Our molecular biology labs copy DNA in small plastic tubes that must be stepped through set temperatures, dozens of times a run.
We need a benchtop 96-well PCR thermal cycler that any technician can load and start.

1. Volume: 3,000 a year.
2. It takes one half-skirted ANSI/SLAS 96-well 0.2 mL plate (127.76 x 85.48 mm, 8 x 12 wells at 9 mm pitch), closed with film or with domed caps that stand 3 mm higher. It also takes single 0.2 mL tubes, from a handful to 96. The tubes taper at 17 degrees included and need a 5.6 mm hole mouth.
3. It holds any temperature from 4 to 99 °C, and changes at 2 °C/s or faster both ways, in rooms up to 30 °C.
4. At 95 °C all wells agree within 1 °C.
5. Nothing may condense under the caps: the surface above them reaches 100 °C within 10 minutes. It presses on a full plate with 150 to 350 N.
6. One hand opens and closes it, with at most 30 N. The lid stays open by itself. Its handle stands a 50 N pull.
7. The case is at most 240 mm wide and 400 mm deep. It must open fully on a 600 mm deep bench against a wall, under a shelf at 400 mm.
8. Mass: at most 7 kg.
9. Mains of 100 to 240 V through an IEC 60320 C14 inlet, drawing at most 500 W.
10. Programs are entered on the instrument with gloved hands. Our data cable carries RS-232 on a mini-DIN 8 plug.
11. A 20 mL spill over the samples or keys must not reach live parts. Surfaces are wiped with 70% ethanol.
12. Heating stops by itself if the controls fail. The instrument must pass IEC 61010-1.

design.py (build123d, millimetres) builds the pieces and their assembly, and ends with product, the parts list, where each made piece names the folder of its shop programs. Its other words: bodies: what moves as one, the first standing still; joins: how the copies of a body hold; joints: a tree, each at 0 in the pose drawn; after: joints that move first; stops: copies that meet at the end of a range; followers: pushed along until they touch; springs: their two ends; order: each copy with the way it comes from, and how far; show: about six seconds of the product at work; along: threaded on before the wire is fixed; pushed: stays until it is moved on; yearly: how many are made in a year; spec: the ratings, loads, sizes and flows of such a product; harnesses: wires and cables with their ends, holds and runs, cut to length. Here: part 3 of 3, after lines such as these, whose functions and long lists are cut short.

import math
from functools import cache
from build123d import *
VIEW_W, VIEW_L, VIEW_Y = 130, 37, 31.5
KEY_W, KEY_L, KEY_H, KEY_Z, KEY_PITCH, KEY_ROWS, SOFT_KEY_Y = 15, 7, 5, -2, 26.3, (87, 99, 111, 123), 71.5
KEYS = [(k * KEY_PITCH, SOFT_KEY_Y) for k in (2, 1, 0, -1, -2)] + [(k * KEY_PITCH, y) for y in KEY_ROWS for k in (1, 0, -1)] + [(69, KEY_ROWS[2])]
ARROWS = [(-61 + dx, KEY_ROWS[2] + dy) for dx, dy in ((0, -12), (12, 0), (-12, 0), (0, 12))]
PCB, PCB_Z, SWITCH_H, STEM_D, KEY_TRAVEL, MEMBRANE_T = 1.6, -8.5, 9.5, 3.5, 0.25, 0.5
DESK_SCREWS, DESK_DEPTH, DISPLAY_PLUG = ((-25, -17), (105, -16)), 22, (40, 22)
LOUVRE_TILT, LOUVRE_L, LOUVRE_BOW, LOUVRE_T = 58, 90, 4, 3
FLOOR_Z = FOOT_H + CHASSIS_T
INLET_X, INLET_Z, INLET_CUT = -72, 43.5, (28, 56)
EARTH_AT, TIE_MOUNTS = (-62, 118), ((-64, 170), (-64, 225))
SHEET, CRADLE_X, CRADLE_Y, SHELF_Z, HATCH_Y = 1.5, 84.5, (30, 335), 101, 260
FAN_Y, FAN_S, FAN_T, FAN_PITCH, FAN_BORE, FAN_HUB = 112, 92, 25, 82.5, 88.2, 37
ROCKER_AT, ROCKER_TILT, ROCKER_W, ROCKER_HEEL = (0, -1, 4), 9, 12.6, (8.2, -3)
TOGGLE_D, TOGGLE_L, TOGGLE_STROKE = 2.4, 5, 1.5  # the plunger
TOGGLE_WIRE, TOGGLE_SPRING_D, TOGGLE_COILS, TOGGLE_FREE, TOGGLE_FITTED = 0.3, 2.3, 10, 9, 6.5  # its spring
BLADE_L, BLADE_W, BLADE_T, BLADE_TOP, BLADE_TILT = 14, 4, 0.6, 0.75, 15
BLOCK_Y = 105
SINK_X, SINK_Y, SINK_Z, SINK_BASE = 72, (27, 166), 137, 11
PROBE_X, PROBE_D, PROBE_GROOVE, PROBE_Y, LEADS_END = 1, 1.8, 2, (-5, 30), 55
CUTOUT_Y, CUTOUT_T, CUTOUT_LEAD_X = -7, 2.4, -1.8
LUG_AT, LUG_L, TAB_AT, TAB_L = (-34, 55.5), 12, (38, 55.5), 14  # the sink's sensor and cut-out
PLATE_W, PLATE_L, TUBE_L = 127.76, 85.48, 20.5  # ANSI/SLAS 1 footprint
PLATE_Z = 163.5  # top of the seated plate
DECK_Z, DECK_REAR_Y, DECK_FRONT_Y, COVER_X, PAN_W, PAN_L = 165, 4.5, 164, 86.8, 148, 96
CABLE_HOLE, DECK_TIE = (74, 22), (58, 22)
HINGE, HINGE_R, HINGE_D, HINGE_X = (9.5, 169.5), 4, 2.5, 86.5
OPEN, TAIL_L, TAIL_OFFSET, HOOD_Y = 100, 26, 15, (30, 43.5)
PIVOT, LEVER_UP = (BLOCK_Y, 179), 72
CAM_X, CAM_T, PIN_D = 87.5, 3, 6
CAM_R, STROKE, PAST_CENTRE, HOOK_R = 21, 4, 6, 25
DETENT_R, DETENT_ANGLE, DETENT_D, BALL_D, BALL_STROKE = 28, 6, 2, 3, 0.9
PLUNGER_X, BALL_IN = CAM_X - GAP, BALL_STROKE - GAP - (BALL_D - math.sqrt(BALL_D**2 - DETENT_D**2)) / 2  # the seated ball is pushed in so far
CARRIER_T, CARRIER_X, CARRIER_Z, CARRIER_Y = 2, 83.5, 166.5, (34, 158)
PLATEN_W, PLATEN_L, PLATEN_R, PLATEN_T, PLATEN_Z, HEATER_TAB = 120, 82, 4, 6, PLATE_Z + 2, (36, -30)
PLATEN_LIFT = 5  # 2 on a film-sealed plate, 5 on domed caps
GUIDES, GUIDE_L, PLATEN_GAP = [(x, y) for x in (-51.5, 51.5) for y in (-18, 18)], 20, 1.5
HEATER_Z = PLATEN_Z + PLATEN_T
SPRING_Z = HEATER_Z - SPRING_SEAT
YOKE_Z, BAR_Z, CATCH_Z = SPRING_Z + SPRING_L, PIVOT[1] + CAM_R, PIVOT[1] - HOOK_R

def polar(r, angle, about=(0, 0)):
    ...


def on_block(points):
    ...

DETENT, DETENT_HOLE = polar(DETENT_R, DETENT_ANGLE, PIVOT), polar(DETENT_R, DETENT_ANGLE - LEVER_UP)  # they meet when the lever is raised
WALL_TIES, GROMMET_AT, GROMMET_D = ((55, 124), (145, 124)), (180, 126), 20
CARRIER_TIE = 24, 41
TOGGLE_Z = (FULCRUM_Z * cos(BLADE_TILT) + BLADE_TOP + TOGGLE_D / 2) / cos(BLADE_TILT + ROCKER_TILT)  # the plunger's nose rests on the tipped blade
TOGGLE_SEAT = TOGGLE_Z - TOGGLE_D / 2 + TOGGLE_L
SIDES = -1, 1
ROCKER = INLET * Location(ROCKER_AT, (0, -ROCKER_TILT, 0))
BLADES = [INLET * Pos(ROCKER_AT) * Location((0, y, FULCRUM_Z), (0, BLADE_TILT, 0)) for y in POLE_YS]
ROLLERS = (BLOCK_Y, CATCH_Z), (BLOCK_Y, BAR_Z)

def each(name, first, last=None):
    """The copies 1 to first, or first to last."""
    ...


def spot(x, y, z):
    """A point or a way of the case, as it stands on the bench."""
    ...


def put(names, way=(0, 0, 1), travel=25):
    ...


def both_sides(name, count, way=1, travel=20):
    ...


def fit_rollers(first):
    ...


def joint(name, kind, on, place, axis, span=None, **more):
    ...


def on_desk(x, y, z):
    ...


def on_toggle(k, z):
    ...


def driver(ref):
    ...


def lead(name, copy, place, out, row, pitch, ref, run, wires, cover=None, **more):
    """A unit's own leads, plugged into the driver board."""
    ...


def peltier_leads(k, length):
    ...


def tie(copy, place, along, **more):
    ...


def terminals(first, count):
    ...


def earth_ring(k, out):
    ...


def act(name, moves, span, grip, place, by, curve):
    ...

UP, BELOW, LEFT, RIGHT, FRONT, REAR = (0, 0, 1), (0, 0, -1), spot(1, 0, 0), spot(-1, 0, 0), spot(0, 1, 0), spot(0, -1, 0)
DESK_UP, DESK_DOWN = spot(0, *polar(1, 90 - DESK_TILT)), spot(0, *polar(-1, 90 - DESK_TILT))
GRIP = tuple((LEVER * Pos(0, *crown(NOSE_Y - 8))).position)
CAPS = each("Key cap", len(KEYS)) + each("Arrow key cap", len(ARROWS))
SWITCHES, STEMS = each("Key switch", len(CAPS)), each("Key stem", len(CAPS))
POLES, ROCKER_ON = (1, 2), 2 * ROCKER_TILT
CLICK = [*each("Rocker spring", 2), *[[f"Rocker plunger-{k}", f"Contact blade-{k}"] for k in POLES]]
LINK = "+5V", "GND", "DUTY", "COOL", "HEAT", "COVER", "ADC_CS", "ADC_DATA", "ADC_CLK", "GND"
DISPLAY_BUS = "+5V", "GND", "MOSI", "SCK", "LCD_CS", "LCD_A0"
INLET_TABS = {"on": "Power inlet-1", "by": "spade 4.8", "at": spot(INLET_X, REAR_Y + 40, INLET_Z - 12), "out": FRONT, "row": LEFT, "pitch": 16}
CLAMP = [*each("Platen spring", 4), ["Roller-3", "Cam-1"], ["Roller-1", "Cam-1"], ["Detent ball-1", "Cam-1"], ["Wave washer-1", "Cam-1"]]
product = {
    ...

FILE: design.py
    "joints": [
        joint("cover", "hinge", "frame", (0, *HINGE), LEFT, (0, OPEN), holds_by="hand"),  # until it is clamped it stands 1 degree open on its seal
        joint("lever", "hinge", "cover", (0, *PIVOT), LEFT, (-LEVER_UP, 0), holds_by=["Wave washer-1", "Cam-1"]),  # when clamped, the springs hold it past dead centre
        joint("yoke", "slide", "cover", (0, BLOCK_Y, BAR_Z), UP, (-STROKE - 0.1, 0)),
        joint("platen", "slide", "yoke", (0, BLOCK_Y, SPRING_Z), UP, (0, PLATEN_LIFT)),
        joint("plate", "slide", "frame", (0, BLOCK_Y, PLATE_Z), UP, (0, 30), after={"cover": OPEN}, comes_out=True, holds_by="hand"),  # it lies loose in the wells
        joint("rocker", "hinge", "frame", ROCKER.position, UP, (0, ROCKER_ON), holds_by=["Rocker plunger-1", "Contact blade-1"]),
        *[joint(f"plunger {k}", "slide", "rocker", on_toggle(k, TOGGLE_Z), spot(*polar(-1, 90 - ROCKER_TILT), 0), (0, TOGGLE_STROKE)) for k in POLES],
        *[joint(f"blade {k}", "hinge", "frame", place.position, BELOW, (0, 2 * BLADE_TILT)) for k, place in zip(POLES, BLADES)],
        joint("fan", "hinge", "frame", (0, FAN_Y, SHELF_Z), UP),
        *[joint(f"roller {k + 1}", "hinge", ("frame", "yoke")[k // 2], (SIDES[k % 2] * CAM_X, *ROLLERS[k // 2]), LEFT) for k in range(4)],
        *[joint(f"detent {k}", "slide", "cover", (s * PLUNGER_X, *DETENT), spot(-s, 0, 0), (-BALL_IN, BALL_STROKE - BALL_IN)) for k, s in enumerate(SIDES, 1)],
        *[joint(f"key {k}", "slide", "frame", on_desk(x, y, 0), DESK_DOWN, (0, KEY_TRAVEL)) for k, (x, y) in enumerate(KEYS + ARROWS, 1)],
    ],
    "stops": [
        *[{"joint": "cover", "at": angle, "between": ["Cover shell-1", "Deck-1"]} for angle in (0, OPEN)],
        *[{"joint": "lever", "at": angle, "between": ["Cam-1", "Roller-3"]} for angle in (-LEVER_UP, 0)],
        {"joint": "platen", "at": 0, "between": ["Guide screw-1", "Yoke-1"]},
        *[{"joint": "rocker", "at": angle, "between": ["Rocker-1", "Power inlet-1"]} for angle in (0, ROCKER_ON)],
        *[{"joint": f"blade {k}", "at": angle, "between": [f"Contact blade-{k}", "Power inlet-1"]} for k in POLES for angle in (0, 2 * BLADE_TILT)],
    ],
    "followers": [
        {"joint": "yoke", "between": ["Roller-3", "Cam-1"], "pushed": True},
        *[{"joint": f"detent {k}", "between": [f"Detent ball-{k}", f"Cam-{k}"], "toward": -1} for k in (1, 2)],
        {"joint": "platen", "between": ["Platen-1", "PCR plate-1"], "toward": -1},
        *[{"joint": f"plunger {k}", "between": [f"Rocker plunger-{k}", f"Contact blade-{k}"], "toward": -1} for k in POLES],
        *[{"joint": f"blade {k}", "between": [f"Contact blade-{k}", f"Rocker plunger-{k}"], "toward": 1} for k in POLES],  # the plunger tips it back likewise
    ],
    "springs": [
        *[{"copy": c, "from": ["platen", spot(x, y, SPRING_Z)], "to": ["yoke", spot(x, y, YOKE_Z)]} for c, (x, y) in zip(each("Platen spring", 4), on_block(GUIDES))],
        *[{"copy": f"Rocker spring-{k}", "from": [f"plunger {k}", spot(*on_toggle(k, TOGGLE_SEAT))], "to": ["rocker", spot(*on_toggle(k, TOGGLE_SEAT + TOGGLE_FITTED))]} for k in POLES],
    ],
    "order": [
        {"put": ["Chassis-1"]}, put(each("Floor nut", 4)), put([*each("Floor nut", 5, 6), "Earth stud-1"], BELOW), *both_sides("Case nut", 2, -1, 5),
        put(each("Foot", 4), BELOW), put(each("Foot screw", 4), BELOW),
        put(["Power inlet-1", "Rocker-1", "Fuse flag-1", *[c for n in ("Rocker spring", "Rocker plunger", "Contact blade") for c in each(n, 2)]], REAR, 55),
        put(each("Tie mount", 2)), put("Power supply-1"), put(each("Supply washer", 4), BELOW), put(each("Supply screw", 4), BELOW),
        *[put(f"Earth {name}-{k}") for k in (1, 2) for name in ("washer", "nut")], put("Drip shield-1", FRONT, 250),
        {"group": "stack", "steps": [
            {"put": ["Sample block-1"]}, *[put(f"{name}-1", BELOW) for name in ("Block gasket", "Block sensor", "Block cutout", "Cutout pad")],
            put(each("Peltier module", 4), BELOW), put("Heat sink-1", BELOW), put(each("Block washer", 4), BELOW, 35),
            put(each("Disc spring", 4), BELOW, 35), put(each("Disc spring", 5, 8), BELOW, 35), put(each("Block screw", 4), BELOW, 50),
            put(["Sink sensor-1", "Sink cutout-1"]), put(each("Sensor screw", 2))]},
        {"group": "core", "steps": [
            {"put": ["Cradle-1"]}, *both_sides("Wall nut", 4, -1), put(each("Rear nut", 2), FRONT), put(each("Fan nut", 4)), put(each("Standoff", 6), BELOW),
            *both_sides("Catch stud", 1), *fit_rollers(1), put("Grommet-1", LEFT), put("Edge strip-1", REAR, 8), put("Edge strip-2", FRONT, 8),
            put("Louvre-1", FRONT), put(each("Louvre screw", 4), spot(0, *polar(1, 90 + LOUVRE_TILT)), 12),
            put("@stack", UP, 70), put(each("Sink screw", 4), BELOW), put("Air baffle-1", FRONT, 8), put("Exhaust baffle-1", REAR),
            put(["Fan frame-1", "Fan rotor-1"], BELOW), put(each("Fan screw", 4), BELOW, 35), put("Driver board-1", UP, 60), put(each("Driver screw", 6)),
            put("Deck-1", UP, 40), put(each("Sealing washer", 4), UP, 40), put(each("Pan screw", 4) + each("Deck screw", 2), UP, 40), put("Drain tube-1", BELOW, 45)]},
        put("@core", UP, 160), put(each("Rear screw", 2), REAR), put(each("Leg screw", 2)), put("PCR plate-1"),  # the user loads the plate
        {"group": "press", "steps": [
            {"put": ["Platen-1"]}, put("Foil heater-1"), put(each("Platen spring", 4)), put("Yoke-1", UP, 30), put(each("Guide screw", 4), UP, 30),
            put("Pressure bar-1", LEFT, 170), *fit_rollers(3)]},
        {"group": "cover", "steps": [
            {"put": ["Carrier-1"]}, *both_sides("Pivot stud", 1), *both_sides("Plunger nut", 1, -1),
            *[put([f"Ball plunger-{k}", f"Detent ball-{k}"], spot(-s, 0, 0)) for k, s in enumerate(SIDES, 1)], put("@press", UP, 50),
            put("Cover shell-1", UP, 50), put(each("Carrier screw", 4), BELOW), put("Cover seal-1", BELOW),
            *both_sides("Cam", 1), *both_sides("Wave washer", 1), put("Pivot clip-1", BELOW, 10), put("Pivot clip-2", UP, 9),
            put("Handle-1", UP, 60), put("Right cheek-1", RIGHT), put("Left cheek-1", LEFT), *both_sides("Lever screw", 2, -1)]},
        put("@cover", UP, 40), put("Hinge pin-1", LEFT, 180),
        {"group": "keyboard", "steps": [{"put": ["Controller board-1"]}, put(SWITCHES + STEMS, DESK_UP), put("Serial socket-1", DESK_DOWN)]},
        {"group": "console", "steps": [
            {"put": ["Console-1"]}, put("Overlay-1", DESK_UP), put("Window-1", DESK_UP), put("Key membrane-1", DESK_DOWN), put("Display-1", DESK_DOWN),
            put("@keyboard", DESK_DOWN, 35), put(each("Board screw", 12), DESK_DOWN), put(CAPS, DESK_UP)]},
        put("@console", DESK_UP, 40), *both_sides("Console screw", 2),
        put("Right rail-1", RIGHT), put("Left rail-1", LEFT), *both_sides("Rail screw", 2),
        *[{"put": [name], "path": [(0, 0, -5), spot(30 * s, 0, 0)]} for s, name in zip(SIDES, ("Right panel-1", "Left panel-1"))],
        *both_sides("Case screw", 2), put([*each("Rating label", 2), "Tamper seal-1"], REAR),
    ],
    "show": [
        {"move": {"cover": OPEN}, "seconds": 1.2}, {"move": {"plate": 30}, "seconds": 0.6}, {"move": {"plate": 0}, "seconds": 0.6},
        {"move": {"cover": 0}, "seconds": 1.2}, {"move": {"lever": -LEVER_UP}, "seconds": 1}, {"move": {"rocker": ROCKER_ON}, "seconds": 0.2},
        {"light": True, "seconds": 0.3}, {"move": {"key 1": KEY_TRAVEL}, "seconds": 0.2}, {"move": {"key 1": 0, "fan": 1440}, "seconds": 1, "steady": True},
    ],
    "harnesses": [
        {"name": "Earth lead", "after": "Supply screw-4", "ends": {"inlet": INLET_TABS, "stud": earth_ring(0, REAR)}, "runs": [["inlet", 55, "stud"]],
         "wires": [["PE", "inlet.1", "stud.1", "0.75 mm2 green-yellow"]]},
        {"name": "Mains", "after": "Earth nut-1", "ends": {"supply": terminals(0, 3), "inlet": INLET_TABS, "stud": earth_ring(1, FRONT)},
         "holds": {f"t{k}": tie(f"Tie mount-{k}", (x, y, FLOOR_Z + 6.5), FRONT) for k, (x, y) in enumerate(TIE_MOUNTS, 1)},
         "runs": [["supply", 95, "t2", 56, "t1", 120, spot(-80, 110, 28), "inlet"], ["t1", 42, "stud"]],
         "wires": [["L", "inlet.1", "supply.1", "0.75 mm2 brown", 4.2], ["N", "inlet.2", "supply.2", "0.75 mm2 blue", 4.2], ["PE", "stud.1", "supply.3", "0.75 mm2 green-yellow"]]},
        {"name": "DC feed", "after": "Leg screw-2", "ends": {"supply": {**terminals(5, 2), "after": "Supply screw-4"}, "board": driver("J1")}, "runs": [["supply", 125, "board"]],
         "wires": [["GND", "supply.1", "board.2", "AWG14 black", 13.5], ["+24V", "supply.2", "board.1", "AWG14 red", 13.5]]},
        *[peltier_leads(k, length) for k, length in enumerate((130, 115, 130, 70))],
        lead("Block sensor leads", "Block sensor-1", (PROBE_X, BLOCK_Y + LEADS_END, SINK_Z + 0.8), FRONT, LEFT, 1, "J7", [45],
             [("T_BLOCK", "AWG26 PTFE white"), ("GND", "AWG26 PTFE white")]),
        lead("Cutout leads", "Block cutout-1", (CUTOUT_LEAD_X, BLOCK_Y + LEADS_END, SINK_Z + 0.8), FRONT, LEFT, 1, "J11", [45],
             [("AUX", "AWG26 PTFE yellow"), ("SAFE", "AWG26 PTFE yellow")]),
        lead("Sink cutout leads", "Sink cutout-1", (TAB_AT[0] - TAB_L, BLOCK_Y + TAB_AT[1], SINK_Z + 2.5), RIGHT, FRONT, 2, "J12", [50],
             [("SAFE", "AWG26 PTFE orange"), ("COIL", "AWG26 PTFE orange")]),

        lead("Sink sensor leads", "Sink sensor-1", (LUG_AT[0] + LUG_L, BLOCK_Y + LUG_AT[1], SINK_Z + 1.8), LEFT, FRONT, 1, "J8", [55],
             [("T_SINK", "AWG26 PTFE blue"), ("GND", "AWG26 PTFE blue")]),
        lead("Fan leads", "Fan frame-1", (0, FAN_Y + FAN_S / 2, SHELF_Z - 4), FRONT, LEFT, 1.4, "J9", [88, "shelf", 85, spot(-12, HATCH_Y + 12, 102), spot(-13, HATCH_Y, 124)],
             [("AUX", "AWG24 red", 0.12), ("GND", "AWG24 black", 0.12)],
             holds={"shelf": {"by": "tape", "on": "Cradle-1", "at": spot(-10, HATCH_Y - 18, SHELF_Z - SHEET - 1.6), "along": FRONT}}),
        lead("Cover leads", "Foil heater-1", (HEATER_TAB[0], BLOCK_Y + HEATER_TAB[1] - 6, HEATER_Z + 2.5), REAR, LEFT, 1.5, "J6",
             [34, "carrier", 70, spot(30, 25, 172), "deck", 90, spot(*CABLE_HOLE, 160), spot(84, 18, 138), spot(90, 27, 128),
              "rear", 92, "front", 125, spot(CRADLE_X, *GROMMET_AT), spot(50, 180, 132)],
             [("FUSED", "AWG24 silicone red", 2.1), ("HEATER-", "AWG24 silicone black", 2.1), ("T_COVER", "AWG24 silicone white"), ("GND", "AWG24 silicone white")],
             after="Hinge pin-1", cover="braid",
             holds={"carrier": tie("Carrier-1", (*CARRIER_TIE, CARRIER_Z + CARRIER_T + 2.5), REAR, after="@press"), "deck": tie("Deck-1", (*DECK_TIE, DECK_Z + 2.5), LEFT),
                    **{name: tie("Cradle-1", (CRADLE_X + 2.5, *p), FRONT) for name, p in zip(("rear", "front"), WALL_TIES)}}),
        {"name": "Display cable", "after": "Board screw-12", "runs": [["board", 100, "display"]],
         "ends": {"board": {"board": "Controller board-1", "ref": "J2"},
                  "display": {"on": "Display-1", "by": "JST PH 6", "at": spot(*on_desk(DISPLAY_PLUG[0], VIEW_Y + DISPLAY_PLUG[1], PCB_Z - PCB - 4)), "out": DESK_DOWN, "row": LEFT}},
         "wires": [[net, f"board.{k}", f"display.{k}", "AWG28 grey", 0.2] for k, net in enumerate(DISPLAY_BUS, 1)]},
        {"name": "Board link", "after": "Hinge pin-1", "ends": {"driver": driver("J10"), "controller": {"board": "Controller board-1", "ref": "J1"}},
         "runs": [["driver", 130, "controller"]],
         "wires": [[net, f"driver.{k}", f"controller.{k}", "AWG28 grey", 0.2] for k, net in enumerate(LINK, 1)]},
    ],
    "spec": {
        "size": [360, 210, None], "grams": 6100, "volts": 230, "watts": 380, "range_c": [4, 100],  # 6.1 kg at most; 100 to 240 V
        "hot": {"Foil heater-1": 105, "Sample block-1": 100},
        "mates": [["Sample block-1", "tube 0.2 hole"], ["Sample block-1", "pitch 9"]],
        "wetted": ["PCR plate-1"], "meets": ["water", "ethanol"],
        "work": [{"drive": "lever", "by": "hand", "out": "yoke", "travel": STROKE, "newtons": 275}],
        "loads": [{"joint": "lever", "newtons": 50}],
        "acts": [
            act("switch on", "rocker", (0, ROCKER_ON), "Rocker-1", (INLET_X + 7, 0, INLET_Z - 1), CLICK, [(0, 5.1), (6, 4.3), (10.5, 0), (12, -1.1), (17.5, -1.6), (ROCKER_ON, 5)]),
            act("open cover", "cover", (0, OPEN), "Handle-1", GRIP, [], [(0, 5.6), (35, 4), (78, 0), (OPEN, -2.2)]),
            act("lift plate", "plate", (0, 30), "PCR plate-1", (PLATE_W / 2, BLOCK_Y, PLATE_Z - 4), ["warm tubes sticking in their cones"], [(0, 4), (1, 0.3), (30, 0.3)]),
            act("seat plate", "plate", (30, 0), "PCR plate-1", (PLATE_W / 2, BLOCK_Y, PLATE_Z - 4), ["tubes seating in their cones"], [(30, -0.3), (1, -0.3), (0, 4)]),
            act("shut cover", "cover", (OPEN, 0), "Handle-1", GRIP, [], [(OPEN, 2.2), (78, 0), (35, -4), (0, -5.6)]),
            act("clamp lever", "lever", (0, -LEVER_UP), "Handle-1", GRIP, CLAMP, [(0, 5.5), (-3, 1.6), (-41, 2), (-44, 11.5), (-64, 8), (-67, 2), (-LEVER_UP, 1)]),
            act("key press", "key 1", (0, KEY_TRAVEL), "Key cap-1", on_desk(*KEYS[0], KEY_Z + KEY_H), ["the switch's snap dome"], [(0, 0), (0.15, 1.6), (0.2, 0.9), (KEY_TRAVEL, 3)]),
            act("release lever", "lever", (-LEVER_UP, 0), "Handle-1", GRIP, CLAMP, [(-LEVER_UP, 4), (-67, 3), (-64, -3), (-44, -6), (-41, 2.7), (0, 2.2)]),
        ],
    },
}
